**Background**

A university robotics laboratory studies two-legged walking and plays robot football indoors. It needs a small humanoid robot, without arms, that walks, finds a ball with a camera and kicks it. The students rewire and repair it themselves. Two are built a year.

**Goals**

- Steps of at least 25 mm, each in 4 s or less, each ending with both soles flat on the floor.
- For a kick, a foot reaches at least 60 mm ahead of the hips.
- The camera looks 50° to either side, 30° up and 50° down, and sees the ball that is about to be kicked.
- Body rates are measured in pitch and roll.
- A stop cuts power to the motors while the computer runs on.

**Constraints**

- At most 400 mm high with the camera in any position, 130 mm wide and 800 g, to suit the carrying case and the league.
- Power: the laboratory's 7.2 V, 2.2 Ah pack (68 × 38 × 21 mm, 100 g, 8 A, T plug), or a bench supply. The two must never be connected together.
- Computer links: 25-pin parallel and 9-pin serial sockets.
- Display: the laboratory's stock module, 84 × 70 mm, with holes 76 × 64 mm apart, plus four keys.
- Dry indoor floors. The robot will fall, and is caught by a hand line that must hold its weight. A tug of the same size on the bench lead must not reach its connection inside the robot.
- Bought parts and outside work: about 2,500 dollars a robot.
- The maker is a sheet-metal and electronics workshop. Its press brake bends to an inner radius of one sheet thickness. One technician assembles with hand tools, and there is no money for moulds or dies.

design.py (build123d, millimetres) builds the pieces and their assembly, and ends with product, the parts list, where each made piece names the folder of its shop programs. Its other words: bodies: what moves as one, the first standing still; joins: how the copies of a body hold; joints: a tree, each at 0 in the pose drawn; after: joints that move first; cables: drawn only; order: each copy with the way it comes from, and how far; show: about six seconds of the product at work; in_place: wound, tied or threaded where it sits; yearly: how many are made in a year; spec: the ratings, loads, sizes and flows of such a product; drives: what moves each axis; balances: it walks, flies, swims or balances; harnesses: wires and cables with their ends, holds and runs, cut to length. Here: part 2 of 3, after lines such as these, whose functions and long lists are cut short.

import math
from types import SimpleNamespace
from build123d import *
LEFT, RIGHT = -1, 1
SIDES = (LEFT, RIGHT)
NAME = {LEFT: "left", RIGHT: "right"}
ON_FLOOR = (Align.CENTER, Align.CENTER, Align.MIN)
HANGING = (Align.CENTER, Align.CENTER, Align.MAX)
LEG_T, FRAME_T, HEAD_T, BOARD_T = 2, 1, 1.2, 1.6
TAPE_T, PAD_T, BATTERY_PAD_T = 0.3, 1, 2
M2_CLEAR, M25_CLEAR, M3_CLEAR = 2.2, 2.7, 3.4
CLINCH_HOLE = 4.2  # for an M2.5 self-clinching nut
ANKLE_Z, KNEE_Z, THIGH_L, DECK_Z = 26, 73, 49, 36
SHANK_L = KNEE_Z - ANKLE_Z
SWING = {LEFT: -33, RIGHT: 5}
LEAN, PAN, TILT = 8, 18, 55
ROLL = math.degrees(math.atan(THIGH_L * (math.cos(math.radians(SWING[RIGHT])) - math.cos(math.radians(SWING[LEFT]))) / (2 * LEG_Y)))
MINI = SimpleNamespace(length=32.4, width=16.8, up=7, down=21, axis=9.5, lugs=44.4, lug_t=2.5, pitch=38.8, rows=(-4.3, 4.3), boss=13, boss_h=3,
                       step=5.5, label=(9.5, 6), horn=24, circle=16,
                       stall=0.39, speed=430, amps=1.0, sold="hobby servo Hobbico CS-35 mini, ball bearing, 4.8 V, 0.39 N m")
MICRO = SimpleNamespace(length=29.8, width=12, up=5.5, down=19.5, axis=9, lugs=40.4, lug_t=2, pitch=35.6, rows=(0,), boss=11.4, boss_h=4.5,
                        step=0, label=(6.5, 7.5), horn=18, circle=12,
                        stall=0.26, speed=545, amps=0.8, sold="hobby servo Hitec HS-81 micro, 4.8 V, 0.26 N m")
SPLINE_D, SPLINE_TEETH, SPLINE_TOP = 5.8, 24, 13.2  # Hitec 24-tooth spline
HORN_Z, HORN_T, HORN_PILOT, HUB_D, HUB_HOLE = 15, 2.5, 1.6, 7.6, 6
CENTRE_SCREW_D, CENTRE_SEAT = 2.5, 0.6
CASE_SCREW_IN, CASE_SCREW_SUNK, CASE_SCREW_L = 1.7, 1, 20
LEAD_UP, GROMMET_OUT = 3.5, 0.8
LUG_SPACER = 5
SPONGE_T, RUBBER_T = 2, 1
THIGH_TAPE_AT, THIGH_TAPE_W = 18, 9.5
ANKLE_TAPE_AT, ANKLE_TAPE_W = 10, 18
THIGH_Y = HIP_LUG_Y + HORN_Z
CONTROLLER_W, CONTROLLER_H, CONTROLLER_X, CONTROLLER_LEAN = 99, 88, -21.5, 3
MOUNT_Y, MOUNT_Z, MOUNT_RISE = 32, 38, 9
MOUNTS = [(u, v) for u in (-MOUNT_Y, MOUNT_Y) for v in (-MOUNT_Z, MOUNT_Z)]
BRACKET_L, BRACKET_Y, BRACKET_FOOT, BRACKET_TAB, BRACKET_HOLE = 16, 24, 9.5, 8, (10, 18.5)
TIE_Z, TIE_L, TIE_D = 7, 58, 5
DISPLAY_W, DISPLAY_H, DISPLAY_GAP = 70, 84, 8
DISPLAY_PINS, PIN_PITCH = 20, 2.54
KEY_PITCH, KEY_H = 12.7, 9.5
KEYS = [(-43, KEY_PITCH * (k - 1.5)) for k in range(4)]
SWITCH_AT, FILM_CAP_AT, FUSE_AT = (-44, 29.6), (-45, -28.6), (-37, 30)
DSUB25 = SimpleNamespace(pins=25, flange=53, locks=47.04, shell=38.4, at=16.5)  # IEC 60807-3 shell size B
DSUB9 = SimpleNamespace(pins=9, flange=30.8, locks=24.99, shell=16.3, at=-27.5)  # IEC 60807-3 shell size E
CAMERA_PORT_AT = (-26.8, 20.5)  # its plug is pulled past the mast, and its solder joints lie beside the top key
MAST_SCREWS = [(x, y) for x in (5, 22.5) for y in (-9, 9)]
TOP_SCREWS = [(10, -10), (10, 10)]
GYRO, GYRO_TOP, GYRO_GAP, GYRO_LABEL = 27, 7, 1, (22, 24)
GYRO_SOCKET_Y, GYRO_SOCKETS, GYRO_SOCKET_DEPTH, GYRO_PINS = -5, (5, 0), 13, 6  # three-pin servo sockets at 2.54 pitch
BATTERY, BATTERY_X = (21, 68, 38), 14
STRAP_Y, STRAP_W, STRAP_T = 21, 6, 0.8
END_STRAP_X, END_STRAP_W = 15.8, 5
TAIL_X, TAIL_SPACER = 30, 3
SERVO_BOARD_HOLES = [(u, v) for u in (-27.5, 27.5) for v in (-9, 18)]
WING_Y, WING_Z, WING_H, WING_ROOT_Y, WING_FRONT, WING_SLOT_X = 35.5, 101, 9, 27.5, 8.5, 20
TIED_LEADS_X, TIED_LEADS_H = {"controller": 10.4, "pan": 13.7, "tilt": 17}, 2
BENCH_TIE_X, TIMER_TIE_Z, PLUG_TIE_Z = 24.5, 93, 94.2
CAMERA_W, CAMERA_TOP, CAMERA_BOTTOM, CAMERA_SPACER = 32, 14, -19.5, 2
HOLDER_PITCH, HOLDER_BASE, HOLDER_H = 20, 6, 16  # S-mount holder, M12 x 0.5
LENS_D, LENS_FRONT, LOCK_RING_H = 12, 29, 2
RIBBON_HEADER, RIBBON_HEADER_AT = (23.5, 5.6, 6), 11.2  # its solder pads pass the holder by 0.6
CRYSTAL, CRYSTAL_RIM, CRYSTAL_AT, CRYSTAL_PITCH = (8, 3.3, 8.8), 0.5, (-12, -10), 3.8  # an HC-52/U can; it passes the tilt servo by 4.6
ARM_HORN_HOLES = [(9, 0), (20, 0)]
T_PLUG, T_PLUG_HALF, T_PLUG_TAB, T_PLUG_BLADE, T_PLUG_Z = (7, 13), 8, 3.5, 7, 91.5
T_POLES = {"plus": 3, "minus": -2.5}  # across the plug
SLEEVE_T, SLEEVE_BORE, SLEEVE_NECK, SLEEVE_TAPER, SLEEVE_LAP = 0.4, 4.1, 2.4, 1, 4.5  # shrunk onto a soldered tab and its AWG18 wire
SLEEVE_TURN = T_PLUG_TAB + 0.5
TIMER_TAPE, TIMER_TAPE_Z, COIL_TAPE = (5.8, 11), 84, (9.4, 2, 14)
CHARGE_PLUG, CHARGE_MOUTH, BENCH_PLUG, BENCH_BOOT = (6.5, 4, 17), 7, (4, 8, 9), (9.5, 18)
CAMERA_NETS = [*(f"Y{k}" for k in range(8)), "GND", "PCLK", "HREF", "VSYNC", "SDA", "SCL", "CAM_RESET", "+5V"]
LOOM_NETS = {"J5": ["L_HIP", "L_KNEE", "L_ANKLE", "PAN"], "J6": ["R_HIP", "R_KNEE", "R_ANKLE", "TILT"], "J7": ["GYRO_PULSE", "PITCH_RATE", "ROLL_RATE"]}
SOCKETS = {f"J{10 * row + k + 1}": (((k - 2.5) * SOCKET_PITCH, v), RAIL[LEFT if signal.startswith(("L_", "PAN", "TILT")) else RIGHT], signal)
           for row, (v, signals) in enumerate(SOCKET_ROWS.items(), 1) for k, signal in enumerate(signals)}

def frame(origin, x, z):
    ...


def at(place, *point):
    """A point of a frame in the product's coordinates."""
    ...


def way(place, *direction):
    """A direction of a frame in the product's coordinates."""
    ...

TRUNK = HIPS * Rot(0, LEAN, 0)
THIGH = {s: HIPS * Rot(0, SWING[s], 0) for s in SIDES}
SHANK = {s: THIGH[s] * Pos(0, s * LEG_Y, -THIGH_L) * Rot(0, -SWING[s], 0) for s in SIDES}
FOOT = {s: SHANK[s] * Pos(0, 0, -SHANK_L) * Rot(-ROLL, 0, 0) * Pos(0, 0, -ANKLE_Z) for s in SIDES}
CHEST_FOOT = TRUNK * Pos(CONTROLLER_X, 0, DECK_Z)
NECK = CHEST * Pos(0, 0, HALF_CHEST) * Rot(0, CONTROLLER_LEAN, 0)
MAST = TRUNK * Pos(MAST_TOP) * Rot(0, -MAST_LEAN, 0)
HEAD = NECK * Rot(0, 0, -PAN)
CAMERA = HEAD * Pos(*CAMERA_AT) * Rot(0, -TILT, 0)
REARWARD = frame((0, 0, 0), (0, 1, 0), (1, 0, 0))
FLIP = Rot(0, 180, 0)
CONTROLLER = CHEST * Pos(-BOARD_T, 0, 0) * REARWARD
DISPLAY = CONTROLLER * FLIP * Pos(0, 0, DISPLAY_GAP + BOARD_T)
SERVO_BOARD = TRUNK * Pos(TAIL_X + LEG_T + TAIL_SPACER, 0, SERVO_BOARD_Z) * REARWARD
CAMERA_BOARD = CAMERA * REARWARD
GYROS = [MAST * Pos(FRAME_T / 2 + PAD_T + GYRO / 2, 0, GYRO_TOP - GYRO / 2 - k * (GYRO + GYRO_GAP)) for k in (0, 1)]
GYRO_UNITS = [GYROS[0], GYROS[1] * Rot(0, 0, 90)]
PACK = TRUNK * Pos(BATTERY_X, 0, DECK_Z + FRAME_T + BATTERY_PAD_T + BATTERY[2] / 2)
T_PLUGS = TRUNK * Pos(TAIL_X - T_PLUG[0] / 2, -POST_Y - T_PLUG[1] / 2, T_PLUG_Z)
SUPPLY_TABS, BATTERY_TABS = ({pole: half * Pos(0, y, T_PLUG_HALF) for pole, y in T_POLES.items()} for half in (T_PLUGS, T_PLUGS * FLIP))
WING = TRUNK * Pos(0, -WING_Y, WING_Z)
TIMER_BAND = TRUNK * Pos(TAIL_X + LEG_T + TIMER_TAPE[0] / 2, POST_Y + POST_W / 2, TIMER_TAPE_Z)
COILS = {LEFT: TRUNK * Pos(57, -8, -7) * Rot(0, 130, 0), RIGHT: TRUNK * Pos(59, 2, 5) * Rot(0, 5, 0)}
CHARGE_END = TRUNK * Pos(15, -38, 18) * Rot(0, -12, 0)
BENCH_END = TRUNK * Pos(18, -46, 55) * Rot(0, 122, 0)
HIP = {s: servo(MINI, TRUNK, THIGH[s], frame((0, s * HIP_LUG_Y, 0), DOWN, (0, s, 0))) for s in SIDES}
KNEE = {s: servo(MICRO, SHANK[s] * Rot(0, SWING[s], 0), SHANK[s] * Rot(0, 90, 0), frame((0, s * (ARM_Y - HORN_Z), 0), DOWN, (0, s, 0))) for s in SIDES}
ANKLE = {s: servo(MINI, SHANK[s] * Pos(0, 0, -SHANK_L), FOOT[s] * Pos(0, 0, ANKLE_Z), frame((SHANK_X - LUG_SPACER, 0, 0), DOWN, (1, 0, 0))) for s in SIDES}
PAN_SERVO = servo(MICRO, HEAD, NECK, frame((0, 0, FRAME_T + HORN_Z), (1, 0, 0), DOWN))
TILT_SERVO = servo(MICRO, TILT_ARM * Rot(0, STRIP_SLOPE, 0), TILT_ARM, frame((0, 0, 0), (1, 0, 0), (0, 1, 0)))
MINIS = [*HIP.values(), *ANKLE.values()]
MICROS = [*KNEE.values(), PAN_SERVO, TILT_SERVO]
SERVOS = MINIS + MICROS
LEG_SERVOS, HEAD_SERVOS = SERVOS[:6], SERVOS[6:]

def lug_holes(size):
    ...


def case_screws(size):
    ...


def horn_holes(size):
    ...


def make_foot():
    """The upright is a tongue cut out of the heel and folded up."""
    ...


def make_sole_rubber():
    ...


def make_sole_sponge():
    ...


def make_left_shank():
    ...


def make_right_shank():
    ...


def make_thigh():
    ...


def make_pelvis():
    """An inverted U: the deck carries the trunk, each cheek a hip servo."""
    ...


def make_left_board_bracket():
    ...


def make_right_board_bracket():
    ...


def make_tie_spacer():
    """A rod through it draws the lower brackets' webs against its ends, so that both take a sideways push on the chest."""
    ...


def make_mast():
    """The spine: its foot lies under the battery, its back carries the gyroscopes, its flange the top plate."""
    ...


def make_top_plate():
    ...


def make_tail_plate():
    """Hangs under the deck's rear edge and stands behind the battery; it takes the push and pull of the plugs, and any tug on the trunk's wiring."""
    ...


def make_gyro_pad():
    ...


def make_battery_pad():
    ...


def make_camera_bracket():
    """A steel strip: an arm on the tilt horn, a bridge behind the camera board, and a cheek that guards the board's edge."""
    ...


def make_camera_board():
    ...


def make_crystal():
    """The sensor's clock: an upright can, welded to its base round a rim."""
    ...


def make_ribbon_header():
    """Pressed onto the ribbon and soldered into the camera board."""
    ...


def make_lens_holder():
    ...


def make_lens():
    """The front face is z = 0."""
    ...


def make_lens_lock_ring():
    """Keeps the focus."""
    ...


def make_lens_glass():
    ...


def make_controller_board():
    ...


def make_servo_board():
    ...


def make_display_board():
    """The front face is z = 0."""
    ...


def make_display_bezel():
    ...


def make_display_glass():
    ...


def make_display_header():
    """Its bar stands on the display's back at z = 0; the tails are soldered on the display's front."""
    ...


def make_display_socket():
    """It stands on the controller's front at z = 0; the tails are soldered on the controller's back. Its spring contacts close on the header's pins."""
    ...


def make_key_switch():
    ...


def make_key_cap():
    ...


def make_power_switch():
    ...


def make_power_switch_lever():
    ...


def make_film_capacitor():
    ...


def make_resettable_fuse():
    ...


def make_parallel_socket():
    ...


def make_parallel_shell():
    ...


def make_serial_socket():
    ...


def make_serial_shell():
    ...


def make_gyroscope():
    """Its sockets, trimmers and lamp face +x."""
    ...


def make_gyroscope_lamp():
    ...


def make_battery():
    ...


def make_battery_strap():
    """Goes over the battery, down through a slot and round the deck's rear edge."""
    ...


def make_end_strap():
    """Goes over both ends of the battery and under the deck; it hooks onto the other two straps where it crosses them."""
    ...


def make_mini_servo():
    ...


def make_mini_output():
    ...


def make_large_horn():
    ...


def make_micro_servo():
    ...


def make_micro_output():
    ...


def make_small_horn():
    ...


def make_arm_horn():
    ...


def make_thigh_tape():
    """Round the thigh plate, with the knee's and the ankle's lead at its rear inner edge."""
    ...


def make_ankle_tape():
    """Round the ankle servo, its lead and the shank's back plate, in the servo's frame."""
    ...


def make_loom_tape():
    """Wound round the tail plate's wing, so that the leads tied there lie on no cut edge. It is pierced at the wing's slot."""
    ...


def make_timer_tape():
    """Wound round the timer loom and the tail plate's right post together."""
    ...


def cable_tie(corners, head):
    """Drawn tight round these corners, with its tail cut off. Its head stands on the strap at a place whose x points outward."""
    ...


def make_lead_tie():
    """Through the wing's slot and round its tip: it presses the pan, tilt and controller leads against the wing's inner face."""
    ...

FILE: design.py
def make_plug_tie():
    """Round the supply plug's body and its seat on the left post."""
    front, rear, half = -T_PLUG[0] / 2, T_PLUG[0] / 2 + LEG_T, T_PLUG[1] / 2
    return cable_tie([(front, -half), (rear, -half), (rear, half), (front, half)], Pos(rear, 0))


def make_coil_tape():
    """Binds the spare length of a leg's three leads side by side."""
    width, height, length = COIL_TAPE
    with BuildPart() as tape:
        with BuildSketch():
            RectangleRounded(width + 2 * TAPE_T, height + 2 * TAPE_T, 0.6 + TAPE_T)
            RectangleRounded(width, height, 0.6, mode=Mode.SUBTRACT)
        extrude(amount=length / 2, both=True)
    return tape.part



def t_contacts():
    with BuildSketch() as blades:
        with Locations((0, T_POLES["plus"])):
            Rectangle(4, 0.8)
        with Locations((0, T_POLES["minus"])):
            Rectangle(0.8, 4)
    return blades.sketch


def t_plug(male):
    """Half of a T plug pair; the mating face is z = 0."""
    with BuildPart() as plug:
        with BuildSketch():
            RectangleRounded(*T_PLUG, 1)
        extrude(amount=T_PLUG_HALF)
        chamfer(plug.edges().group_by(Axis.Z)[0], 0.2)
        extrude(Plane.XY.offset(T_PLUG_HALF) * t_contacts(), T_PLUG_TAB)
        if male:
            extrude(t_contacts(), -T_PLUG_BLADE)
        else:
            extrude(t_contacts(), T_PLUG_BLADE + 0.2, mode=Mode.SUBTRACT)
    return plug.part


def make_supply_plug():
    return t_plug(male=True)


def make_battery_plug():
    return t_plug(male=False)


def shrunk(*bore):
    """The wall of a heat-shrink sleeve, from its bore's diameters and their heights."""
    with BuildSketch() as wall:
        Polygon(*[(d / 2 + SLEEVE_T, z) for d, z in bore], *[(d / 2, z) for d, z in reversed(bore)], align=None)
    return wall.sketch


def make_plug_sleeve():
    """One for each pole. It waits on the wire while that is soldered, is pushed up to the plug's body, and shrinks onto joint and insulation."""
    neck = T_PLUG_TAB + SLEEVE_TAPER
    with BuildPart() as tube:
        revolve(Plane.XZ * shrunk((SLEEVE_BORE, 0), (SLEEVE_BORE, T_PLUG_TAB), (SLEEVE_NECK, neck), (SLEEVE_NECK, neck + SLEEVE_LAP)))
    return tube.part


def make_supply_sleeve():
    """The same tube on a wire that is soldered square to its tab: it is drawn round the corner before it is shrunk."""
    turn = Location((0, 0, SLEEVE_TURN), (0, 90, 0))
    neck = SLEEVE_BORE / 2 + SLEEVE_TAPER
    with BuildPart() as tube:
        for wall, mode in ((SLEEVE_T, Mode.ADD), (0, Mode.SUBTRACT)):
            with BuildSketch(Plane.XZ) as collar:
                Rectangle(SLEEVE_BORE / 2 + wall, SLEEVE_TURN + SLEEVE_NECK / 2 + 0.2 + wall, align=(Align.MAX, Align.MIN))
                fillet(collar.vertices().group_by(Axis.Y)[-1].sort_by(Axis.X)[0], 1.6 + wall)
            revolve(mode=mode)
            with Locations(turn):
                Cylinder(SLEEVE_NECK / 2 + wall, neck + SLEEVE_LAP, align=ON_FLOOR, mode=mode)
    return tube.part


def make_charge_plug():
    """The wires enter at z = 0."""
    with BuildPart() as plug:
        Box(*CHARGE_PLUG, align=ON_FLOOR)
        chamfer(plug.edges().filter_by(Axis.Z), 0.4)
        with Locations((0, 0, CHARGE_PLUG[2])):
            Box(CHARGE_PLUG[0] - 1.4, CHARGE_PLUG[1] - 1.4, CHARGE_MOUTH, align=HANGING, mode=Mode.SUBTRACT)
        with Locations((0, -CHARGE_PLUG[1] / 2, 6)):
            with GridLocations(PIN_PITCH, 0, 2, 1):
                Box(1.2, 1, 3, mode=Mode.SUBTRACT)  # the contacts' latch windows
    return plug.part


def make_charge_contact():
    with BuildPart() as pin:
        Box(0.64, 0.64, 5.5, align=ON_FLOOR)
        chamfer(pin.edges().group_by(Axis.Z)[-1], 0.2)
    return pin.part


def make_bench_boot():
    """The wires enter at z = 0."""
    with BuildPart() as boot:
        Cylinder(BENCH_BOOT[0] / 2, BENCH_BOOT[1], align=ON_FLOOR)
        fillet(boot.edges().filter_by(GeomType.CIRCLE), 1)
    return boot.part


def make_bench_plug():
    with BuildPart() as plug:
        Box(*BENCH_PLUG, align=ON_FLOOR)
        chamfer(plug.edges().group_by(Axis.Z)[-1], 0.4)
        Box(BENCH_PLUG[1], BENCH_PLUG[1], 2, align=ON_FLOOR)
        with Locations((0, 0, BENCH_PLUG[2])):
            with GridLocations(0, 3.96, 1, 2):
                Box(2, 2, 6, align=HANGING, mode=Mode.SUBTRACT)
    return plug.part


# Standard parts

def pan_screw(d, length, head, height, washer=0):
    """ISO 7045 pan head with a cross recess; with a washer, a washer head of that diameter."""
    with BuildPart() as screw:
        Cylinder(head / 2, height, align=ON_FLOOR)
        fillet(screw.edges().sort_by(Axis.Z)[-1], height * 0.55)
        if washer:
            Cylinder(washer / 2, 0.4, align=ON_FLOOR)
        Cylinder(d / 2, length, align=HANGING)
        chamfer(screw.edges().sort_by(Axis.Z)[0], d / 8)
        with BuildSketch(Plane.XY.offset(height)):
            Rectangle(head / 2, head / 8)
            Rectangle(head / 8, head / 2)
        extrude(amount=-height * 0.6, mode=Mode.SUBTRACT)
    return screw.part


def hexagon(flats, height, d):
    """A nut or standoff."""
    with BuildPart() as nut:
        with BuildSketch():
            RegularPolygon(flats / 2, 6, major_radius=False)
            Circle(d / 2, mode=Mode.SUBTRACT)
        extrude(amount=height)
    return nut.part


def sleeve(outside, bore, height):
    with BuildPart() as spacer:
        Cylinder(outside / 2, height, align=ON_FLOOR)
        Hole(bore / 2)
    return spacer.part


def clinch_nut():
    """The body stands on the sheet at z = 0."""
    with BuildPart() as nut:
        Cylinder(3.15, 1.5, align=ON_FLOOR)
        Cylinder(CLINCH_HOLE / 2, 0.9, align=HANGING)
        Hole(1.25)
    return nut.part


def lugs_of(servos):
    return [v.case * Pos(x, y) for v in servos for x, y in lug_holes(v.size)]


def horn_bolts(v):
    """The places of a link's screws on the horn's face."""
    return [v.horn * Pos(x, y, HORN_Z) for x, y in (ARM_HORN_HOLES if v is TILT_SERVO else horn_holes(v.size))]


# Bolts of the frame: the seat of the head, and the thickness between it and the nut.
# Those under mast and chest go in from below, those of the top plate from above, into clinch nuts; the mast's rear two go in from above, into plain nuts
FRAME_BOLTS = [(TRUNK * Pos(x, y, DECK_Z - LEG_T) * FLIP, LEG_T + FRAME_T)
               for x, y in [*MAST_SCREWS[:2], *[(CONTROLLER_X + BRACKET_HOLE[0], s * BRACKET_HOLE[1]) for s in SIDES]]]
DECK_BOLTS = [(TRUNK * Pos(x, y, DECK_Z + FRAME_T), 2 * LEG_T + FRAME_T) for x, y in MAST_SCREWS[2:]]
TOP_BOLTS = [(NECK * Pos(x, y, FRAME_T), 2 * FRAME_T) for x, y in [*TOP_SCREWS, *[(BRACKET_HOLE[0], s * BRACKET_HOLE[1]) for s in SIDES]]]
TIE = {s: CHEST_FOOT * frame((BRACKET_HOLE[0], 0, TIE_Z), (1, 0, 0), (0, s, 0)) for s in SIDES}
CHEST_TOP = NECK * Rot(180, 0, 0)

if __name__ == "__main__":
    foot, rubber, sponge, thigh = make_foot(), make_sole_rubber(), make_sole_sponge(), make_thigh()
    left_bracket, right_bracket = make_left_board_bracket(), make_right_board_bracket()
    mini, mini_output, large_horn = make_mini_servo(), make_mini_output(), make_large_horn()
    micro, micro_output, small_horn = make_micro_servo(), make_micro_output(), make_small_horn()
    key, key_cap, gyro, gyro_lamp, gyro_pad = make_key_switch(), make_key_cap(), make_gyroscope(), make_gyroscope_lamp(), make_gyro_pad()
    strap, thigh_tape, ankle_tape, coil_tape = make_battery_strap(), make_thigh_tape(), make_ankle_tape(), make_coil_tape()
    charge_contact, plug_sleeve, supply_sleeve = make_charge_contact(), make_plug_sleeve(), make_supply_sleeve()
    case_screw, centre_screw = pan_screw(1.4, CASE_SCREW_L, 2.6, CASE_SCREW_SUNK), pan_screw(CENTRE_SCREW_D, 6, 4.6, 2.4)
    horn_screw, head_screw = (pan_screw(2, length, 3.8, 1.9, 5) for length in (6, 5))
    lug_screw, post_screw, camera_screw = (pan_screw(2, length, 4, 1.6) for length in (12, 6, 10))
    frame_screw, deck_screw, top_screw, display_screw, tail_screw = (pan_screw(2.5, length, 5, 2.1) for length in (6, 8, 5, 5, 10))
    lug_nut, frame_nut, standoff = hexagon(4, 1.6, 2), hexagon(5, 2, 2.5), hexagon(5, DISPLAY_GAP, 2.5)
    clinch, tie_nut = clinch_nut(), hexagon(5.5, 2.4, 3)
    lug_spacer, lug_post = sleeve(4, 2, LUG_SPACER), sleeve(3.5, 2, 7)
    tail_spacer, camera_spacer = sleeve(5, M25_CLEAR, TAIL_SPACER), sleeve(4, M2_CLEAR, CAMERA_SPACER)
    assembly = Compound(children=[
        TRUNK * make_pelvis(),  # Pelvis-1
        TRUNK * make_mast(),  # Mast-1
        TRUNK * make_tail_plate(),  # Tail plate-1
        NECK * make_top_plate(),  # Top plate-1
        *[place * left_bracket for place in (CHEST_FOOT, CHEST_TOP)],  # Left board bracket
        *[place * right_bracket for place in (CHEST_FOOT, CHEST_TOP)],  # Right board bracket
        *[place * frame_screw for place, _ in FRAME_BOLTS],  # Frame screw
        *[place * deck_screw for place, _ in DECK_BOLTS],  # Deck screw
        *[place * top_screw for place, _ in TOP_BOLTS],  # Top screw
        *[place * Pos(0, 0, -grip) * FLIP * clinch for place, grip in FRAME_BOLTS + TOP_BOLTS],  # Clinch nut
        *[place * Pos(0, 0, -grip) * FLIP * frame_nut for place, grip in DECK_BOLTS],  # Frame nut
        TIE[LEFT] * Pos(0, 0, TIE_L / 2) * Cylinder(1.5, TIE_L, align=HANGING),  # Tie rod-1
        TIE[LEFT] * make_tie_spacer(),  # Tie spacer-1
        *[TIE[s] * Pos(0, 0, BRACKET_Y + FRAME_T) * tie_nut for s in SIDES],  # Tie nut
        *[HIP[s].horn * Pos(0, 0, HORN_Z) * thigh for s in SIDES],  # Thigh
        SHANK[LEFT] * make_left_shank(),  # Left shank-1
        SHANK[RIGHT] * make_right_shank(),  # Right shank-1
        *[FOOT[s] * foot for s in SIDES],  # Foot
        *[FOOT[s] * Pos(0, 0, SPONGE_T) * rubber for s in SIDES],  # Sole rubber
        *[FOOT[s] * sponge for s in SIDES],  # Sole sponge
        *[v.case * mini for v in MINIS],  # Mini servo
        *[v.horn * mini_output for v in MINIS],  # Mini output
        *[v.horn * large_horn for v in MINIS],  # Large horn
        *[v.case * Pos(x, y, CASE_SCREW_SUNK - MINI.down) * FLIP * case_screw for v in MINIS for x, y in case_screws(MINI)],  # Mini case screw
        *[v.case * micro for v in MICROS],  # Micro servo
        *[v.horn * micro_output for v in MICROS],  # Micro output
        *[v.horn * small_horn for v in MICROS[:-1]],  # Small horn
        TILT_SERVO.horn * make_arm_horn(),  # Arm horn-1
        *[v.case * Pos(x, y, CASE_SCREW_SUNK - MICRO.down) * FLIP * case_screw for v in MICROS for x, y in case_screws(MICRO)],  # Micro case screw
        *[v.horn * Pos(0, 0, HORN_Z - CENTRE_SEAT) * centre_screw for v in SERVOS],  # Centre screw
        *[place * Pos(0, 0, LEG_T) * horn_screw for v in LEG_SERVOS for place in horn_bolts(v)],  # Horn screw
        *[place * Pos(0, 0, t) * head_screw for v, t in zip(HEAD_SERVOS, (FRAME_T, HEAD_T)) for place in horn_bolts(v)],  # Head horn screw
        *[place * lug_spacer for place in lugs_of(LEG_SERVOS)],  # Lug spacer
        *[place * Pos(0, 0, -v.size.lug_t) * FLIP * lug_screw for v in LEG_SERVOS for place in lugs_of([v])],  # Lug screw
        *[place * Pos(0, 0, LUG_SPACER + LEG_T) * Rot(0, 0, 30) * lug_nut for place in lugs_of(LEG_SERVOS)],  # Lug nut
        *[place * lug_post for place in lugs_of(HEAD_SERVOS)],  # Lug post
        *[place * Pos(0, 0, -MICRO.lug_t) * FLIP * post_screw for place in lugs_of(HEAD_SERVOS)],  # Post screw
        *[HIP[s].horn * Pos(THIGH_TAPE_AT, 0, HORN_Z) * Rot(0, 0, 90 + 90 * s) * thigh_tape for s in SIDES],  # Thigh tape
        *[ANKLE[s].case * ankle_tape for s in SIDES],  # Ankle tape
        CONTROLLER * make_controller_board(),  # Controller board-1
        *[CONTROLLER * Pos(u, v, BOARD_T + FRAME_T) * frame_screw for u, v in MOUNTS],  # Frame screw
        *[CONTROLLER * Pos(u, v) * FLIP * standoff for u, v in MOUNTS],  # Display standoff
        DISPLAY * make_display_board(),  # Display board-1
        DISPLAY * make_display_bezel(),  # Display bezel-1
        DISPLAY * make_display_glass(),  # Display glass-1
        DISPLAY * Pos(-MOUNT_Y, 0, -BOARD_T) * FLIP * make_display_header(),  # Display header-1
        CONTROLLER * Pos(MOUNT_Y, 0) * FLIP * make_display_socket(),  # Display socket-1
        *[DISPLAY * Pos(u, v) * display_screw for u, v in MOUNTS],  # Display screw
        *[CONTROLLER * Pos(u, v) * FLIP * key for u, v in KEYS],  # Key switch
        *[CONTROLLER * Pos(u, v, -KEY_H) * FLIP * key_cap for u, v in KEYS],  # Key cap
        CONTROLLER * Pos(*SWITCH_AT) * FLIP * make_power_switch(),  # Power switch-1
        CONTROLLER * Pos(*SWITCH_AT, -7) * FLIP * make_power_switch_lever(),  # Power switch lever-1
        CONTROLLER * Pos(*FILM_CAP_AT) * FLIP * make_film_capacitor(),  # Film capacitor-1
        CONTROLLER * Pos(*FUSE_AT, BOARD_T) * make_resettable_fuse(),  # Resettable fuse-1
        CONTROLLER * Pos(CONTROLLER_W / 2, DSUB25.at) * FLIP * make_parallel_socket(),  # Parallel socket-1
        CONTROLLER * Pos(CONTROLLER_W / 2, DSUB25.at) * FLIP * make_parallel_shell(),  # Parallel shell-1
        CONTROLLER * Pos(CONTROLLER_W / 2, DSUB9.at) * FLIP * make_serial_socket(),  # Serial socket-1
        CONTROLLER * Pos(CONTROLLER_W / 2, DSUB9.at) * FLIP * make_serial_shell(),  # Serial shell-1
        SERVO_BOARD * make_servo_board(),  # Servo board-1
        *[SERVO_BOARD * Pos(u, v, -TAIL_SPACER) * tail_spacer for u, v in SERVO_BOARD_HOLES],  # Tail spacer
        *[SERVO_BOARD * Pos(u, v, -TAIL_SPACER - LEG_T) * FLIP * tail_screw for u, v in SERVO_BOARD_HOLES],  # Tail screw
        *[SERVO_BOARD * Pos(u, v, BOARD_T) * frame_nut for u, v in SERVO_BOARD_HOLES],  # Frame nut
        *[place * gyro for place in GYRO_UNITS],  # Gyroscope
        *[place * Pos(GYRO / 2, -8, 10) * REARWARD * gyro_lamp for place in GYRO_UNITS],  # Gyroscope lamp
        *[place * Pos(-GYRO / 2 - PAD_T, 0, -4) * REARWARD * gyro_pad for place in GYROS],  # Gyro pad
        PACK * make_battery(),  # Battery-1
        PACK * Pos(0, 0, -BATTERY[2] / 2 - BATTERY_PAD_T) * make_battery_pad(),  # Battery pad-1
        *[PACK * Pos(0, s * STRAP_Y, 0) * strap for s in SIDES],  # Battery strap
        PACK * Pos(END_STRAP_X - BATTERY_X, 0, 0) * make_end_strap(),  # End strap-1
        CAMERA * make_camera_bracket(),  # Camera bracket-1
        CAMERA_BOARD * make_camera_board(),  # Camera board-1
        CAMERA_BOARD * Pos(0, RIBBON_HEADER_AT, BOARD_T) * make_ribbon_header(),  # Ribbon header-1
        CAMERA_BOARD * Pos(*CRYSTAL_AT, BOARD_T) * make_crystal(),  # Crystal-1
        CAMERA_BOARD * FLIP * make_lens_holder(),  # Lens holder-1
        CAMERA_BOARD * FLIP * Pos(0, 0, HOLDER_H) * make_lens_lock_ring(),  # Lens lock ring-1
        CAMERA_BOARD * FLIP * Pos(0, 0, LENS_FRONT) * make_lens(),  # Lens-1
        CAMERA_BOARD * FLIP * Pos(0, 0, LENS_FRONT) * make_lens_glass(),  # Lens glass-1
        *[CAMERA_BOARD * Pos(s * HOLDER_PITCH / 2, 0, BOARD_T) * camera_spacer for s in SIDES],  # Camera spacer
        *[CAMERA_BOARD * Pos(s * HOLDER_PITCH / 2, 0, BOARD_T + CAMERA_SPACER + HEAD_T) * camera_screw for s in SIDES],  # Camera screw
        WING * make_loom_tape(),  # Loom tape-1
        WING * make_lead_tie(),  # Lead tie-1
        T_PLUGS * Pos(0, 0, PLUG_TIE_Z - T_PLUG_Z) * make_plug_tie(),  # Plug tie-1
        TIMER_BAND * make_timer_tape(),  # Timer tape-1
        *[COILS[s] * coil_tape for s in SIDES],  # Coil tape
        T_PLUGS * make_supply_plug(),  # Supply plug-1
        T_PLUGS * FLIP * make_battery_plug(),  # Battery plug-1
        *[tab * plug_sleeve for tab in BATTERY_TABS.values()],  # Plug sleeve
        *[tab * supply_sleeve for tab in SUPPLY_TABS.values()],  # Supply sleeve
        CHARGE_END * make_charge_plug(),  # Charge plug-1
        *[CHARGE_END * Pos(s * PIN_PITCH / 2, 0, CHARGE_PLUG[2] - CHARGE_MOUTH) * charge_contact for s in SIDES],  # Charge contact
        BENCH_END * make_bench_boot(),  # Bench boot-1
        BENCH_END * Pos(0, 0, BENCH_BOOT[1]) * make_bench_plug(),  # Bench plug-1
    ])


# The product

def copies(piece, first, count=1):
    return [f"{piece}-{k}" for k in range(first, first + count)]


def made(folder, material, finish):
    return {"folder": folder, "material": material, "finish": finish}


def bought(name, material, finish, grams, **more):
    return {"bought": name, "material": material, "finish": finish, "grams": grams, **more}


def thread(male, d, pitch, start, end, x=0):
    return {"male": male, "d": d, "pitch": pitch, "from": [x, 0, start], "to": [x, 0, end]}


def put(names, place, direction, travel=30):
    """A step of assembly that comes from a direction of a frame."""
    return {"put": names, "from": way(place, *direction), "travel": travel}


def led(names, place, *moves):
    """A step of assembly whose way out, from its place, is these moves in a frame."""
    return {"put": names, "path": [list(Vector(at(place, *move)) - place.position) for move in moves]}


# The copies that belong to each servo
for k, v in enumerate(SERVOS):
    kind, horn = ("Mini", "Large") if v.size is MINI else ("Micro", "Small")
    first_lug, lugs = len(lugs_of(SERVOS[:k])) + 1, len(lug_holes(v.size))
    v.body, v.output, v.disc, v.centre = f"{kind} servo-{k % 4 + 1}", f"{kind} output-{k % 4 + 1}", f"{horn} horn-{k % 4 + 1}", f"Centre screw-{k + 1}"
    v.housing = [v.body, *copies(f"{kind} case screw", 4 * (k % 4) + 1, 4)]
    bolts = len(horn_bolts(v))
    if v is TILT_SERVO:
        v.disc = "Arm horn-1"
    if k < len(LEG_SERVOS):
        v.screws = copies("Horn screw", 3 * k + 1, bolts)
        v.fixings = [copies(piece, first_lug, lugs) for piece in ("Lug spacer", "Lug screw", "Lug nut")]
    else:
        v.screws = copies("Head horn screw", 3 * (k - len(LEG_SERVOS)) + 1, bolts)
        v.fixings = [copies(piece, first_lug - len(lugs_of(LEG_SERVOS)), lugs) for piece in ("Lug post", "Post screw")]
    v.fixed, v.moving = sum(v.fixings, v.housing), [v.output, v.disc, v.centre, *v.screws]

OUT, IN = (0, 0, 1), (0, 0, -1)
BRACKETS = [*copies("Left board bracket", 1, 2), *copies("Right board bracket", 1, 2)]
CLINCHED = ["Mast-1", "Mast-1", "Left board bracket-1", "Right board bracket-1", "Mast-1", "Mast-1", "Right board bracket-2", "Left board bracket-2"]


def clinched(sheet):
    """A sheet piece with its nuts pressed in."""
    nuts = [put([f"Clinch nut-{n}"], place, IN, 10) for n, (owner, (place, _)) in enumerate(zip(CLINCHED, FRAME_BOLTS + TOP_BOLTS), 1) if owner == sheet]
    return {"group": sheet, "steps": [{"put": [sheet]}, *nuts]}


def fit_horn(v):
    return [put([v.disc], v.horn, OUT), put([v.centre], v.horn, OUT)]


def bench_servo(v):
    """On the bench, a screw through each lug draws a threaded spacer against it."""
    spacers, screws = v.fixings[:2]
    return {"group": v.body, "steps": [{"put": [*v.housing, v.output]}, put(spacers, v.case, OUT), put(screws, v.case, IN)]}


def fit_servo(v):
    """A leg servo goes into its window from behind; its screws stand through the plate as studs, and get their nuts from outside."""
    return [bench_servo(v), led([f"@{v.body}"], v.case, (0, 0, -9), (0, 70, 0)), put(v.fixings[2], v.case, OUT), *fit_horn(v)]


def leg_steps(s):
    n, side = SIDES.index(s) + 1, NAME[s]
    return [{"group": f"{side} thigh", "steps": [{"put": [f"Thigh-{n}"]}, *fit_servo(KNEE[s])]},
            put([f"@{side} thigh"], HIP[s].horn, OUT, 50), put(HIP[s].screws, HIP[s].horn, OUT),
            {"group": f"{side} shank", "steps": [{"put": [f"{side.title()} shank-1"]}, *fit_servo(ANKLE[s])]},
            put([f"@{side} shank"], KNEE[s].horn, OUT, 50), put(KNEE[s].screws, KNEE[s].horn, OUT),
            {"group": f"{side} foot", "steps": [{"put": [f"Foot-{n}"]}, put([f"Sole rubber-{n}"], FOOT[s], IN), put([f"Sole sponge-{n}"], FOOT[s], IN)]},
            put([f"@{side} foot"], ANKLE[s].horn, OUT, 70), put(ANKLE[s].screws, ANKLE[s].horn, OUT)]


def hinge(name, on, moves, v, axis, limits, posed):
    return {"name": name, "type": "hinge", "on": on, "moves": moves, "at": at(v.case, 0, 0, v.size.up), "axis": axis, "range": [a - posed for a in limits]}


def drive(joint, v):
    """Makers of hobby servos give only the stall torque; a third of it is taken as what one bears without end."""
    return {"joint": joint, "by": [v.body, v.output], "rated": round(v.size.stall / 3, 3), "peak": v.size.stall, "speed": v.size.speed, "brake": False}


# Postures, told for the leg that stands: its thigh and the other leg's thigh and shank ahead of the plumb line, the trunk's lean back,
# and the standing and the other shank's lean on its foot toward the standing side. The trunk rocks against the standing thigh,
# so that on one leg the weight stays within 13 of the knee's axis, the lever that its servo is rated for
LEADING, TRAILING = -SWING[LEFT], (-SWING[RIGHT], 0)
SOLE_DOWN = (LEADING, TRAILING, -2, (ROLL, ROLL))  # the trailing foot still bears a third
PUSH_OFF = (LEADING, TRAILING, -12, (11, -5))
SWING_THROUGH = (16, (16, -5), -2, (13, -2))
HEEL_DOWN = (-7.5, (10, 12.5), 12, (9.5, 7.5))
ON_ONE_LEG = (13.5, 0)
DRAW_BACK = (15, (-20, -35), -6, ON_ONE_LEG)
KNEE_UP = (4, (30, -12), 1, ON_ONE_LEG)
KICK = (3, (50, 45), 4, ON_ONE_LEG)
RECOVER = (3, (25, 5), 4, ON_ONE_LEG)

def phase(seconds, standing, posture, pan=0, tilt=45):
    """A step of the show."""
    thigh_angle, other_leg, lean, ankles = posture
    move = {"pan": pan - PAN, "tilt": tilt - TILT}
    for s, (upper, lower), roll in zip((standing, -standing), ((thigh_angle, 0), other_leg), ankles):
        move |= {f"{NAME[s]} hip": upper - lean - SWING[s] + LEAN, f"{NAME[s]} knee": upper - lower - SWING[s], f"{NAME[s]} ankle": round(-standing * roll - ROLL, 1)}
    return {"move": move, "seconds": seconds}


# Wiring

def via(place, *points):
    return [at(place, *point) for point in points]


def free(place, length, *points):
    """A free length of wire, and the points that the fitter leads it through."""
    return [length, *via(place, *points)]


def end(on, by, place, point, out, row, **more):
    return {"on": on, "by": by, "at": at(place, *point), "out": way(place, *out), "row": way(place, *row), **more}


def hold(by, place, point, along=OUT, row=(1, 0, 0), **more):
    return {"by": by, "at": at(place, *point), "along": way(place, *along), "row": way(place, *row), **more}


def tied(place, point, along):
    """A cable tie round the bundle and a post or the wing of the tail plate."""
    return {"tie": "Tail plate-1", "at": at(place, *point), "along": way(place, *along)}


def breakout(place, point, along):
    return {"at": at(place, *point), "along": way(place, *along)}


def on_wing(lead):
    return {"wing": hold("Lead tie-1", WING, (TIED_LEADS_X[lead], LEG_T / 2 + TAPE_T + TIED_LEADS_H / 2, 0))}


def socket(board, ref, **more):
    return {"board": f"{board} board-1", "ref": ref, **more}


def three_wire_lead(name, unit, ref, amps, holds, run, colour="yellow"):
    """A flat lead of ground, supply and signal, from a servo or gyroscope to its socket on the servo board."""
    signal = SOCKETS[ref][2]  # the numbered flags that tell the plugs apart aren't drawn
    return {"name": name, "ends": {"unit": unit, "plug": socket("Servo", ref, keyed="a numbered flag on the lead")}, "holds": holds,
            "runs": [{"via": ["unit", *run, "plug"], "cover": "bonded"}],
            "wires": [[net, f"unit.{pin}", f"plug.{pin}", f"AWG26 flex {shade}", load]
                      for pin, (net, shade, load) in enumerate((("GND", "black", amps), (f"+5V_{ref}", "red", amps), (signal, colour, 0.01)), 1)]}


def servo_lead(name, v, signal, holds, run):
    grommet = end(v.body, "lead", v.case, (v.size.axis + GROMMET_OUT, 0, LEAD_UP - v.size.down), (1, 0, 0), (0, 1, 0), pitch=1)
    return three_wire_lead(f"{name} lead", grommet, next(ref for ref, plug in SOCKETS.items() if plug[2] == signal), v.size.amps, holds, run)


# Each leg lead's free length and way through the trunk's frame, to its coil tape and on to its socket
SPARE = {
    "L_ANKLE": ((85, (14, -38, 2), (24, -30, 3), (40, -16, 3)), (68, (63, -14, -13), (61, -19, -3), (61, -20, 14), (58, -23, 27))),
    "L_KNEE": ((90, (15, -36, -1), (25, -26, -5), (42, -13, -1)), (90, (61, -12, -15), (53, -17, -14), (45, -19, -5), (46, -14, 14), (57, -14, 24))),
    "L_HIP": ((115, (3, -9, -15), (10, -12, -12), (15, -18, 0), (35, -22, 9), (52, -18, 19), (50, -12, 10), (46, -9, 0)), (76, (60, -5, -17), (52, -3, -12), (48, -3, 8), (56, -4, 22))),
    "R_ANKLE": ((90, (16, 37, -7), (30, 24, -6), (48, 7, -9)), (45, (56, 8, 18), (58, 21, 26))),
    "R_KNEE": ((92, (16, 35, -9), (30, 22, -11), (52, 5, -13)), (37, (60, 6, 19), (59, 13, 27))),
    "R_HIP": ((125, (3, 9, -15), (10, 10, -12), (18, 12, 6), (30, 14, 20), (42, 14, 8), (54, 11, -12), (61, 5, -10)), (32, (62, 3, 22)))}


def leg_leads(s):
    """Knee and ankle leads are taped to the thigh, and all three end in a coil behind the pelvis."""
    n = SIDES.index(s) + 1
    shank = hold(f"Ankle tape-{n}", SHANK[s], (2, -9.3, ANKLE_TAPE_AT - SHANK_L))
    thigh = [hold(f"Thigh tape-{n}", THIGH[s], (7.2, s * (THIGH_Y - depth), -THIGH_TAPE_AT)) for depth in (0.75, 2.05)]
    heel = [35, *via(SHANK[s], (-4.5, -2, -61), (-3.5, -7.5, -60.5), (-2, -9.5, -54))]
    calf = [62, *via(THIGH[s], (2, s * 20, -63), (7.5, s * 20, -61), (7.8, s * 22, -45), (7.8, s * 31, -32))]
    knee = {LEFT: [83, *via(SHANK[s], (7, -10, -19), (12, -10, -6), (10, -9.5, 8)), *via(THIGH[s], (13.5, -42, -35), (10, -39.5, -27))],
            RIGHT: [84, *via(SHANK[s], (6, -12, -20), (13, -14, -6)), at(THIGH[s], 12, 28, -35)]}[s]
    leads = []
    for k, (joint, v, holds, start) in enumerate((("ankle", ANKLE[s], {"shank": shank, "thigh": thigh[0]}, [*heel, "shank", *knee, "thigh"]),
                                                  ("knee", KNEE[s], {"thigh": thigh[1]}, [*calf, "thigh"]), ("hip", HIP[s], {}, []))):
        signal = f"{NAME[s][0]}_{joint}".upper()
        leads.append(servo_lead(f"{NAME[s].title()} {joint}", v, signal, {**holds, "coil": hold(f"Coil tape-{n}", COILS[s], (3.1 * (k - 1), 0, 0))},
                                [*start, *free(TRUNK, *SPARE[signal][0]), "coil", *free(TRUNK, *SPARE[signal][1])]))
    return leads


def head_leads():
    return [servo_lead("Pan", PAN_SERVO, "PAN", on_wing("pan"), [*free(TRUNK, 84, (1, -9, 157), (4, -20, 144), (10, -30, 122)), "wing",
                                                                 *free(TRUNK, 76, (16, -33, 88), (23, -33, 82), (38, -32, 77), (55, -26, 69))]),
            servo_lead("Tilt", TILT_SERVO, "TILT", on_wing("tilt"), [*free(TRUNK, 91, (1, -9, 168), (10, -21, 144), (15, -30, 122)), "wing",
                                                                     *free(TRUNK, 88, (18, -28, 88), (19, -16, 81), (26, -10, 78), (44, -12, 76), (55, -14, 69))])]


def gyro_leads():
    """Each gyroscope takes a pulse train, and gives back the rate about its own y axis as a pulse width."""
    ways = {"J24": (0, 0, "yellow", free(TRUNK, 83, (39, -1, 125), (39, 2, 107), (46, 4, 85), (54, 4.5, 68))),
            "J23": (0, 1, "white", free(TRUNK, 76, (39, -5, 120), (42, -5, 108), (49, -5, 93), (54, -5, 69))),
            "J25": (1, 0, "yellow", free(TRUNK, 76, (26, 28, 100), (41, 28, 90), (54, 16, 69))),
            "J26": (1, 1, "white", free(TRUNK, 68, (25, 28, 93), (40, 31, 83), (54, 24, 68)))}
    return [three_wire_lead(f"{('Pitch', 'Roll')[k]} {('pulse', 'rate')[port]} lead",
                            end(f"Gyroscope-{k + 1}", "Dupont 3", GYRO_UNITS[k], (GYRO / 2 - GYRO_SOCKET_DEPTH + GYRO_PINS, GYRO_SOCKET_Y, GYRO_SOCKETS[port]),
                                (1, 0, 0), (0, 1, 0), keyed=f"{colour} signal wire"), ref, 0.04, {}, run, colour)
            for ref, (k, port, colour, run) in ways.items()]


def timer_loom():
    """The controller's timer channels pass to the right of the gyroscopes, and go down the tail plate's post to the servo board."""
    branches = {"J5": ("blue", 29, free(TRUNK, 58, (42, 14, 75), (50, 2, 79), (55, -6, 73))), "J6": ("white", 29, free(TRUNK, 46, (42, 18, 74), (51, 12, 77), (55, 7, 72))),
                "J7": ("white", 31, free(TRUNK, 40, (42, 24, 73), (52, 25, 70)))}
    return {"name": "Timer loom",
            "ends": {f"{board} {ref}": socket(board, ref, keyed=f"{branches[ref][0]} wires") for board in ("Controller", "Servo") for ref in LOOM_NETS},
            "holds": {"side": breakout(TRUNK, (17, 20, 107), (1, 0, 0)), "post": tied(TIMER_BAND, (0, 0, TIMER_TIE_Z - TIMER_TAPE_Z), OUT),
                      "band": hold("Timer tape-1", TIMER_BAND, (0, 0, 0))},
            "runs": [*[[f"Controller {ref}", length, "side"] for ref, (_, length, _) in branches.items()],
                     ["side", *free(TRUNK, 28, (31, 20, 105)), "post", TIMER_TIE_Z - TIMER_TAPE_Z, "band"],
                     *[["band", *drop, f"Servo {ref}"] for ref, (_, _, drop) in branches.items()]],
            "wires": [[net, f"Controller {ref}.{pin}", f"Servo {ref}.{pin}", f"AWG24 flex {branches[ref][0]}", 0.01]
                      for ref, nets in LOOM_NETS.items() for pin, net in enumerate(nets, 1)]}


def camera_cable():
    """A grey ribbon, slit into its strands between the plugs so that it bends both ways; it passes close to the tilt and the pan axis."""
    cores = [[net, str(pin), str(pin), "grey", 0.03] for pin, net in enumerate(CAMERA_NETS, 1)]
    return {"name": "Camera cable",
            "ends": {"camera": socket("Camera", "J1", drawn="Ribbon header-1", out=way(CAMERA_BOARD, *OUT)),
                     "upper slit": hold("strip", CAMERA_BOARD, (0, 5, 14), (0, -1, 0.8), body="camera"),
                     "lower slit": hold("strip", TRUNK, (-6.8, CAMERA_PORT_AT[0], 81), IN, (0, 1, 0)),
                     "controller": socket("Controller", "J2", exit=way(CONTROLLER, 0, -1, 0))},
            "holds": {"head": hold("tape", HEAD, (0, MICRO.width / 2 + 2.1, 26), (1, 0, -0.6), OUT, on=PAN_SERVO.body),
                      "mast": hold("tape", MAST, (-FRAME_T / 2 - 2.1, 8, -30), OUT, (0, 1, 0), on="Mast-1")},
            "runs": [["camera", *free(CAMERA_BOARD, 13, (0, 9, 8)), "upper slit"],
                     ["upper slit", *free(HEAD, 73, (-31, 16, 49), (-25, 24, 45), (-13, 21, 32)), "head",
                      *free(TRUNK, 80, (3, 19, 134), (0, 18, 121), (-3, 11, 113)), "mast", *free(TRUNK, 66, (-2, 4, 78), (-5, -8, 69), (-7, -21, 69)), "lower slit"],
                     ["lower slit", 19, "controller"]],
            "cables": [{"kind": "ribbon 16-way", "from": a, "to": b, "cores": cores} for a, b in (("camera", "upper slit"), ("controller", "lower slit"))],
            "wires": [[net, f"upper slit.{pin}", f"lower slit.{pin}", "AWG28 flex grey", amps] for net, pin, _, _, amps in cores]}


def pair(name, source, load, run, size, colours, amps, net="PACK", holds=None, **more):
    """A supply wire and its return."""
    return {"name": name, "ends": {"source": source, "load": load}, "holds": holds or {}, "runs": [{"via": ["source", *run, "load"], **more}],
            "wires": [[wire, f"source.{pin}", f"load.{pin}", f"{size} {colour}", amps] for pin, (wire, colour) in enumerate(zip((net, "GND"), colours), 1)]}


def t_lead(name, plug, tabs, exit_at, out, legs, fork, run, far_end, colours):
    """Two AWG18 wires, each soldered to a tab of its own and led through that tab's sleeve; they meet at the fork."""
    return {"name": name, "after": plug, "holds": {"fork": fork},
            "ends": {**{pole: end(plug, "solder", tab, exit_at, out, (0, 1, 0)) for pole, tab in tabs.items()}, "far": far_end},
            "runs": [*[[pole, *leg, "fork"] for pole, leg in zip(tabs, legs)], ["fork", *run, "far"]],
            "wires": [[net, f"{pole}.1", f"far.{pin}", f"AWG18 silicone {colour}", 6.5] for pin, (pole, net, colour) in enumerate(zip(tabs, ("PACK", "GND"), colours), 1)]}


def bench_lead():
    """Taped where it arches over the wing and tied to it, so that a tug on the free plug goes into the frame."""
    y = -LEG_T / 2 - TAPE_T - 3
    lead = pair("Bench lead", end("Bench boot-1", "mould", BENCH_END, (0, 0, 0), IN, (0, 1, 0), pitch=2.6, drawn="Bench boot-1"),
                socket("Servo", "J3", keyed="brown and blue wires"), [], "1.0 mm2 flex", ("brown", "blue"), 6.5, "BENCH",
                {"wing": tied(WING, (BENCH_TIE_X, y, 0), (1, 0, 0)), "tape end": breakout(TRUNK, (41, -38, 96), (1, 0.2, -1))})
    return lead | {"runs": [["source", *free(TRUNK, 59, (10, -45, 68), (10, -43, 82), (13, -40, 95)), "wing"], {"via": ["wing", 18, "tape end"], "cover": "tape"},
                            ["tape end", *free(TRUNK, 64, (52, -34, 80), (62, -30, 63), (62, -24, 53)), "load"]]}


def power_leads():
    pack_end = -BATTERY[1] / 2
    return [t_lead("Battery lead", "Battery plug-1", BATTERY_TABS, (0, 0, T_PLUG_TAB), OUT,
                   [free(TRUNK, 30, (27, -19.5, 68), (27, -24, 61)), free(TRUNK, 25, (26.6, -25, 68), (26.6, -28, 62))], breakout(TRUNK, (27.3, -33, 59), (0, -1, -0.3)),
                   free(TRUNK, 27, (26, -41, 52)), end("Battery-1", "lead", PACK, (5, pack_end, -13), (0.5, -1, 0.2), OUT, pitch=2.4), ("red", "black")),
            t_lead("Supply lead", "Supply plug-1", SUPPLY_TABS, (0, 0, SLEEVE_TURN), (1, 0, 0), [[19], [19]], breakout(TRUNK, (44, -22, 99), (1, 0, -1)),
                   free(TRUNK, 66, (55, -20, 82), (63, -19, 63), (62, -14, 53)), socket("Servo", "J1", keyed="orange wires", after="Bench plug-1"), ("orange", "orange-black")),
            bench_lead(),
            pair("Charge lead", end("Battery-1", "lead", PACK, (-BATTERY[0] / 2, pack_end + 4, 5), (-1, 0, 0), OUT, pitch=1.8),
                 end("Charge plug-1", "SL 2", CHARGE_END, (0, 0, 0), IN, (1, 0, 0), drawn="Charge plug-1"),
                 free(TRUNK, 255, (-2, -34, 60), (2, -37, 52), (12, -37, 49), (17, -41, 44), (12, -44, 40), (2, -43, 43), (-5, -40, 54), (-4, -38, 66), (3, -35, 76),
                      (14, -33, 80), (25, -38, 81), (33, -38, 72), (37, -37, 61), (46, -37, 53), (46, -37, 38), (37, -37, 26), (39, -36, 15), (42, -37, -2),
                      (37, -40, -12), (26, -44, -3), (18, -40, 10)), "AWG22", ("red", "black"), 1, cover="twisted", dressed=True),
            pair("Controller lead", socket("Controller", "J1"), socket("Servo", "J2"),
                 [*free(TRUNK, 30, (0, -31, 114), (8, -32, 110)), "wing", *free(TRUNK, 94, (11, -28, 88), (13, -17, 81), (20, -8, 79), (34, -7, 78), (48, -17, 77))],
                 "AWG24 flex", ("red", "black"), 0.6, "VLOGIC", on_wing("controller"))]


def tether(*points):
    """A stiff white line through these points, each with its body; the knots at its ends aren't drawn"""
    places = [Vector(point) for _, point in points]
    runs = [(b - a).normalized() for a, b in zip(places, places[1:])]
    return {"d": 0.9, "finish": "white plastic",
            "through": [[body, point, list((a + b).normalized())] for (body, point), a, b in zip(points, [runs[0], *runs], [*runs, runs[-1]])]}


def tethers():
    """From the upper left bracket over the head, from the head to the taped wing, and in a long loop to the tail plate. Taken as hand lines"""
    def on(body, place, *points):
        return [(body, point) for point in via(place, *points)]
    eye = on("trunk", NECK, (BRACKET_HOLE[0], -BRACKET_Y - FRAME_T, -7))
    return [tether(*eye, *on("trunk", TRUNK, (-3, -33, 127), (3, -32, 139), (12, -28, 160), (14, -24, 185), (6, -20, 205), (-9, -16, 211), (-22, -12, 202)),
                   *on("head", HEAD, (-24, -5, 47), (-23.5, -5, 30), (-22.5, -4, 18))),
            tether(*on("head", HEAD, (11, 11, 37), (13, -3, 35), (10, -9, 17)),
                   *on("trunk", NECK, (-8, -28, 8), (-20, -40, 3), (-12, -47, 1.6), (5, -46, 1.6), (1, -37, 3), (-12, -35, 3), (-22, -43, 5)),
                   *on("trunk", TRUNK, (-46, -46, 149), (-39, -46, 156), (-24, -44, 154), (-9, -38, 147), (5, -35, 136), (27, -WING_Y, WING_Z + WING_H / 2))),
            tether(*eye, *on("trunk", TRUNK, (-2, -33, 115), (19, -34, 120), (40, -36, 124), (63, -36, 122), (83, -34, 115), (94, -32, 103), (86, -30, 96), (75, -28, 84),
                             (91, -26, 81), (117, -24, 72), (149, -22, 50), (160, -18, 37), (152, -14, 32), (124, -12, 47), (94, -10, 81), (76, -8, 119), (65, -8, 161),
                             (66, -10, 171), (71, -13, 147), (81, -15, 117), (80, -17, 96), (70, -22, 81), (50, -34, 68), (28, -31, 69)))]


ALUMINIUM, TUBE, STEEL = "aluminium 5052-H32", "aluminium 6063-T6", "structural steel S355"
DISPLAY_SOLD = "graphic LCD module 128 x 64 dots, 84 x 70, 5 V 0.1 A"
KEY_SOLD, SWITCH_SOLD = "key switch 12.7 mm with cap, 24 V 50 mA", "slide switch SPDT 10 x 7, 28 V 3 A"
PARALLEL_SOLD, SERIAL_SOLD = "D-sub 25 socket, right angle, with board locks", "D-sub 9 socket, right angle, with board locks"
GYRO_SOLD, LENS_SOLD = "piezo rate gyroscope Hitec GY-130, 4.8 V 38 mA", "board camera lens M12 x 0.5, wide angle, f 2.1 mm"
CHARGE_SOLD, BENCH_SOLD = "battery plug, 2 shrouded poles, 2.54 pitch, 50 V 3 A", "power plug with boot, 2 shrouded poles, 3.96 pitch, 50 V 10 A"
SHRINK_SOLD, CABLE_TIE_SOLD = "heat-shrink tube 6 to 2 mm, adhesive-lined, 600 V", "cable tie 2.5 x 100, nylon, 80 N"
OUTPUT_THREAD = [thread(False, CENTRE_SCREW_D, 0.45, SPLINE_TOP, SPLINE_TOP - 5.5)]

product = {
    "name": "Tao-Pie-Pie servo biped",
    "yearly": 2,
    "pieces": {
        "Pelvis": made("pelvis", ALUMINIUM, "aluminium"),
        "Mast": made("mast", ALUMINIUM, "aluminium"),
        "Tail plate": made("tail_plate", ALUMINIUM, "aluminium"),
        "Top plate": made("top_plate", ALUMINIUM, "aluminium"),
        "Left board bracket": made("left_board_bracket", ALUMINIUM, "aluminium"),
        "Right board bracket": made("right_board_bracket", ALUMINIUM, "aluminium"),
        "Tie spacer": made("tie_spacer", TUBE, "aluminium"),
        "Thigh": made("thigh", ALUMINIUM, "aluminium"),
        "Left shank": made("left_shank", ALUMINIUM, "aluminium"),
        "Right shank": made("right_shank", ALUMINIUM, "aluminium"),
        "Foot": made("foot", ALUMINIUM, "aluminium"),
        "Sole rubber": made("sole_rubber", "rubber NR", "#7d2a1e rubber"),
        "Sole sponge": made("sole_sponge", "foam", "#d9a23c foam"),
        "Gyro pad": made("gyro_pad", "foam", "white foam"),
        "Battery pad": made("battery_pad", "foam", "black foam"),
        "Camera bracket": made("camera_bracket", STEEL, "blackened steel"),
        "Controller board": made("controller_board", "FR4", "#27402f plastic"),
        "Servo board": made("servo_board", "FR4", "green"),
        "Camera board": made("camera_board", "FR4", "green"),
        "Mini servo": bought(MINI.sold, "pa6, glass-filled", "black plastic", 24),
        "Mini output": bought(MINI.sold, "pa6", "white plastic", 0.6, threads=OUTPUT_THREAD),
        "Mini case screw": bought(MINI.sold, "steel", "zinc steel", 0.3),
        "Large horn": bought("round servo horn 24 mm, 24-tooth spline", "pa6", "white plastic", 1.3),
        "Micro servo": bought(MICRO.sold, "pa6, glass-filled", "black plastic", 14.3),
        "Micro output": bought(MICRO.sold, "pa6", "white plastic", 0.5, threads=OUTPUT_THREAD),
        "Micro case screw": bought(MICRO.sold, "steel", "zinc steel", 0.3),
        "Small horn": bought("round servo horn 18 mm, 24-tooth spline", "pa6", "white plastic", 0.8),
        "Arm horn": bought("single-arm servo horn 23 mm, 24-tooth spline", "pa6", "black plastic", 0.6),
        "Centre screw": bought("servo centre screw M2.5 x 6", "steel", "blackened steel", 0.5, threads=[thread(True, CENTRE_SCREW_D, 0.45, 0, -6)]),
        "Horn screw": bought("washer head thread-forming screw for plastics 2 x 6", "steel", "zinc steel", 0.3, threads=[thread(True, 2, -0.6, 0, -6)]),
        "Head horn screw": bought("washer head thread-forming screw for plastics 2 x 5", "steel", "zinc steel", 0.3, threads=[thread(True, 2, -0.6, 0, -5)]),
        "Lug spacer": bought("round spacer M2 x 5, threaded through, outside 4, black anodised aluminium", "aluminium", "black paint", 0.13,
                             threads=[thread(False, 2, 0.4, 0, LUG_SPACER)]),
        "Lug post": bought("round standoff M2 x 7, threaded through, brass", "brass", "brass", 0.4, threads=[thread(False, 2, 0.4, 0, 7)]),
        "Lug screw": {"bought": "ISO7045 M2x12"},
        "Lug nut": {"bought": "ISO4032 M2"},
        "Post screw": {"bought": "ISO7045 M2x6", "finish": "brass"},
        "Camera screw": {"bought": "ISO7045 M2x10"},
        "Frame screw": {"bought": "ISO7045 M2.5x6"},
        "Deck screw": {"bought": "ISO7045 M2.5x8"},
        "Top screw": {"bought": "ISO7045 M2.5x5"},
        "Display screw": {"bought": "ISO7045 M2.5x5"},
        "Tail screw": {"bought": "ISO7045 M2.5x10"},
        "Frame nut": {"bought": "ISO4032 M2.5"},
        "Clinch nut": {"bought": "CLINCH M2.5"},
        "Tie rod": {"bought": f"ROD M3x{TIE_L}"},
        "Tie nut": {"bought": "ISO4032 M3"},
        "Tail spacer": bought("round spacer M2.5 x 3, bore 2.7, outside 5, nylon", "pa6", "white plastic", 0.05),
        "Camera spacer": bought("round spacer M2 x 2, bore 2.2, outside 4, nylon", "pa6", "white plastic", 0.02),
        "Display standoff": bought("hexagon standoff M2.5 x 8, female-female, 5 across flats, nickel-plated brass", "brass", "nickel", 1.1,
                                   threads=[thread(False, 2.5, 0.45, 0, DISPLAY_GAP)]),
        "Display board": bought(DISPLAY_SOLD, "glass-filled epoxy board", "#27402f plastic", 18),
        "Display bezel": bought(DISPLAY_SOLD, "mild steel", "zinc steel", 11),
        "Display glass": bought(DISPLAY_SOLD, "glass", "#2f6a28 plastic", 24),
        "Display header": bought("pin header 1 x 20, 2.54 pitch, straight, 4 mm posts, 3 A", "pbt and brass", "black plastic", 1.1),
        "Display socket": bought("socket strip 1 x 20, 2.54 pitch, low profile, 5 high, solder tails, 3 A", "pbt and phosphor bronze", "black plastic", 0.9),
        "Key switch": bought(KEY_SOLD, "pbt and brass", "black plastic", 1.6),
        "Key cap": bought(KEY_SOLD, "abs", "light grey plastic", 0.2),
        "Power switch": bought(SWITCH_SOLD, "pbt and brass", "#d01c3c plastic", 1.2),
        "Power switch lever": bought(SWITCH_SOLD, "steel", "zinc steel", 0.4),
        "Film capacitor": bought("film capacitor 470 nF 63 V, 5 mm pitch", "pbt and tinned copper", "#e8c25a plastic", 0.3),
        "Resettable fuse": bought("resettable fuse 0.9 A 30 V, radial", "epoxy and tinned copper", "#c8701e plastic", 0.4),
        "Parallel socket": bought(PARALLEL_SOLD, "pbt and brass", "black plastic", 9),
        "Parallel shell": bought(PARALLEL_SOLD, "steel", "nickel", 5),
        "Serial socket": bought(SERIAL_SOLD, "pbt and brass", "black plastic", 4),
        "Serial shell": bought(SERIAL_SOLD, "steel", "nickel", 3),
        "Gyroscope": bought(GYRO_SOLD, "abs", "#dcdcdc paint", 25),
        "Gyroscope lamp": bought(GYRO_SOLD, "epoxy", "red plastic", 0.1),
        "Battery": bought("lithium-ion battery pack 2S 7.2 V 2.2 Ah 8 A with protection board, thermistor and 2 A charge port", "cells in pvc tape", "black plastic", 100),
        "Battery strap": bought("hook-and-loop strap 6 x 150", "nylon fabric", "#a8381c fabric", 0.6, flexible=True),
        "End strap": bought("hook-and-loop strap 5 x 250, back to back", "nylon fabric", "black fabric", 0.8, flexible=True),
        "Thigh tape": bought("PVC insulating tape, wound", "pvc", "black plastic", 0.2, flexible=True),
        "Ankle tape": bought("PVC insulating tape 18 mm, wound", "pvc", "black plastic", 0.6, flexible=True),
        "Loom tape": bought("PVC insulating tape, wound", "pvc", "black plastic", 0.2, flexible=True),
        "Timer tape": bought("PVC insulating tape, wound", "pvc", "black plastic", 0.1, flexible=True),
        "Coil tape": bought("PVC insulating tape, yellow, wound", "pvc", "#e8d022 plastic", 0.2, flexible=True),
        "Supply plug": bought("T plug, male, 2 poles, 25 V 30 A", "pa6 and brass", "#a8381c plastic", 1.8),
        "Battery plug": bought("T plug, female, 2 poles, 25 V 30 A", "pa6 and brass", "#a8381c plastic", 1.8),
        "Plug sleeve": bought(SHRINK_SOLD, "polyolefin", "black plastic", 0.1, flexible=True),
        "Supply sleeve": bought(SHRINK_SOLD, "polyolefin", "black plastic", 0.1, flexible=True),
        "Lead tie": bought(CABLE_TIE_SOLD, "pa66", "black plastic", 0.2, flexible=True),
        "Plug tie": bought(f"{CABLE_TIE_SOLD}, red", "pa66", "#a8381c plastic", 0.2, flexible=True),
        "Charge plug": bought(CHARGE_SOLD, "pa6", "white plastic", 0.5),
        "Charge contact": bought(CHARGE_SOLD, "brass", "nickel", 0.02),
        "Bench boot": bought(BENCH_SOLD, "pvc", "black plastic", 1.4),
        "Bench plug": bought(BENCH_SOLD, "pa6 and brass", "white plastic", 0.7),
        "Ribbon header": bought("IDC board transition connector 2 x 8, 2.54 pitch, 1 A", "pbt and brass", "black plastic", 1.3),
        "Crystal": bought("quartz crystal 17.734 MHz, HC-52/U", "nickel silver", "nickel", 0.4),
        "Lens holder": bought("S-mount lens holder M12 x 0.5, screws 20 apart", "abs", "black plastic", 2.5,
                              threads=[thread(False, LENS_D, 0.5, HOLDER_H, HOLDER_BASE), *[thread(False, 2, 0.4, 0, HOLDER_BASE, s * HOLDER_PITCH / 2) for s in SIDES]]),
        "Lens": bought(LENS_SOLD, "aluminium", "black plastic", 4.5, threads=[thread(True, LENS_D, 0.5, -4.5, -18)]),
        "Lens lock ring": bought("S-mount lock ring M12 x 0.5", "aluminium", "black plastic", 0.25, threads=[thread(False, LENS_D, 0.5, 0, LOCK_RING_H)]),
        "Lens glass": bought(LENS_SOLD, "glass", "clear", 0.3),
    },
    # The coil tapes, the charge plug and the bench plug hang on their wires alone and can sway; they count as trunk
    "bodies": {
        "trunk": ["Pelvis-1"],
        **{f"{NAME[s]} thigh": [f"Thigh-{n}", f"Thigh tape-{n}", *HIP[s].moving, *KNEE[s].fixed] for n, s in enumerate(SIDES, 1)},
        **{f"{NAME[s]} shank": [f"{NAME[s].title()} shank-1", f"Ankle tape-{n}", *KNEE[s].moving, *ANKLE[s].fixed] for n, s in enumerate(SIDES, 1)},
        **{f"{NAME[s]} foot": [f"Foot-{n}", f"Sole rubber-{n}", f"Sole sponge-{n}", *ANKLE[s].moving] for n, s in enumerate(SIDES, 1)},
        "head": [*PAN_SERVO.fixed, *TILT_SERVO.fixed],
        "camera": ["Camera bracket-1", "Camera board-1", "Ribbon header-1", "Crystal-1", "Lens holder-1", "Lens lock ring-1", "Lens-1", "Lens glass-1",
                   *copies("Camera spacer", 1, 2), *copies("Camera screw", 1, 2), *TILT_SERVO.moving],
    },
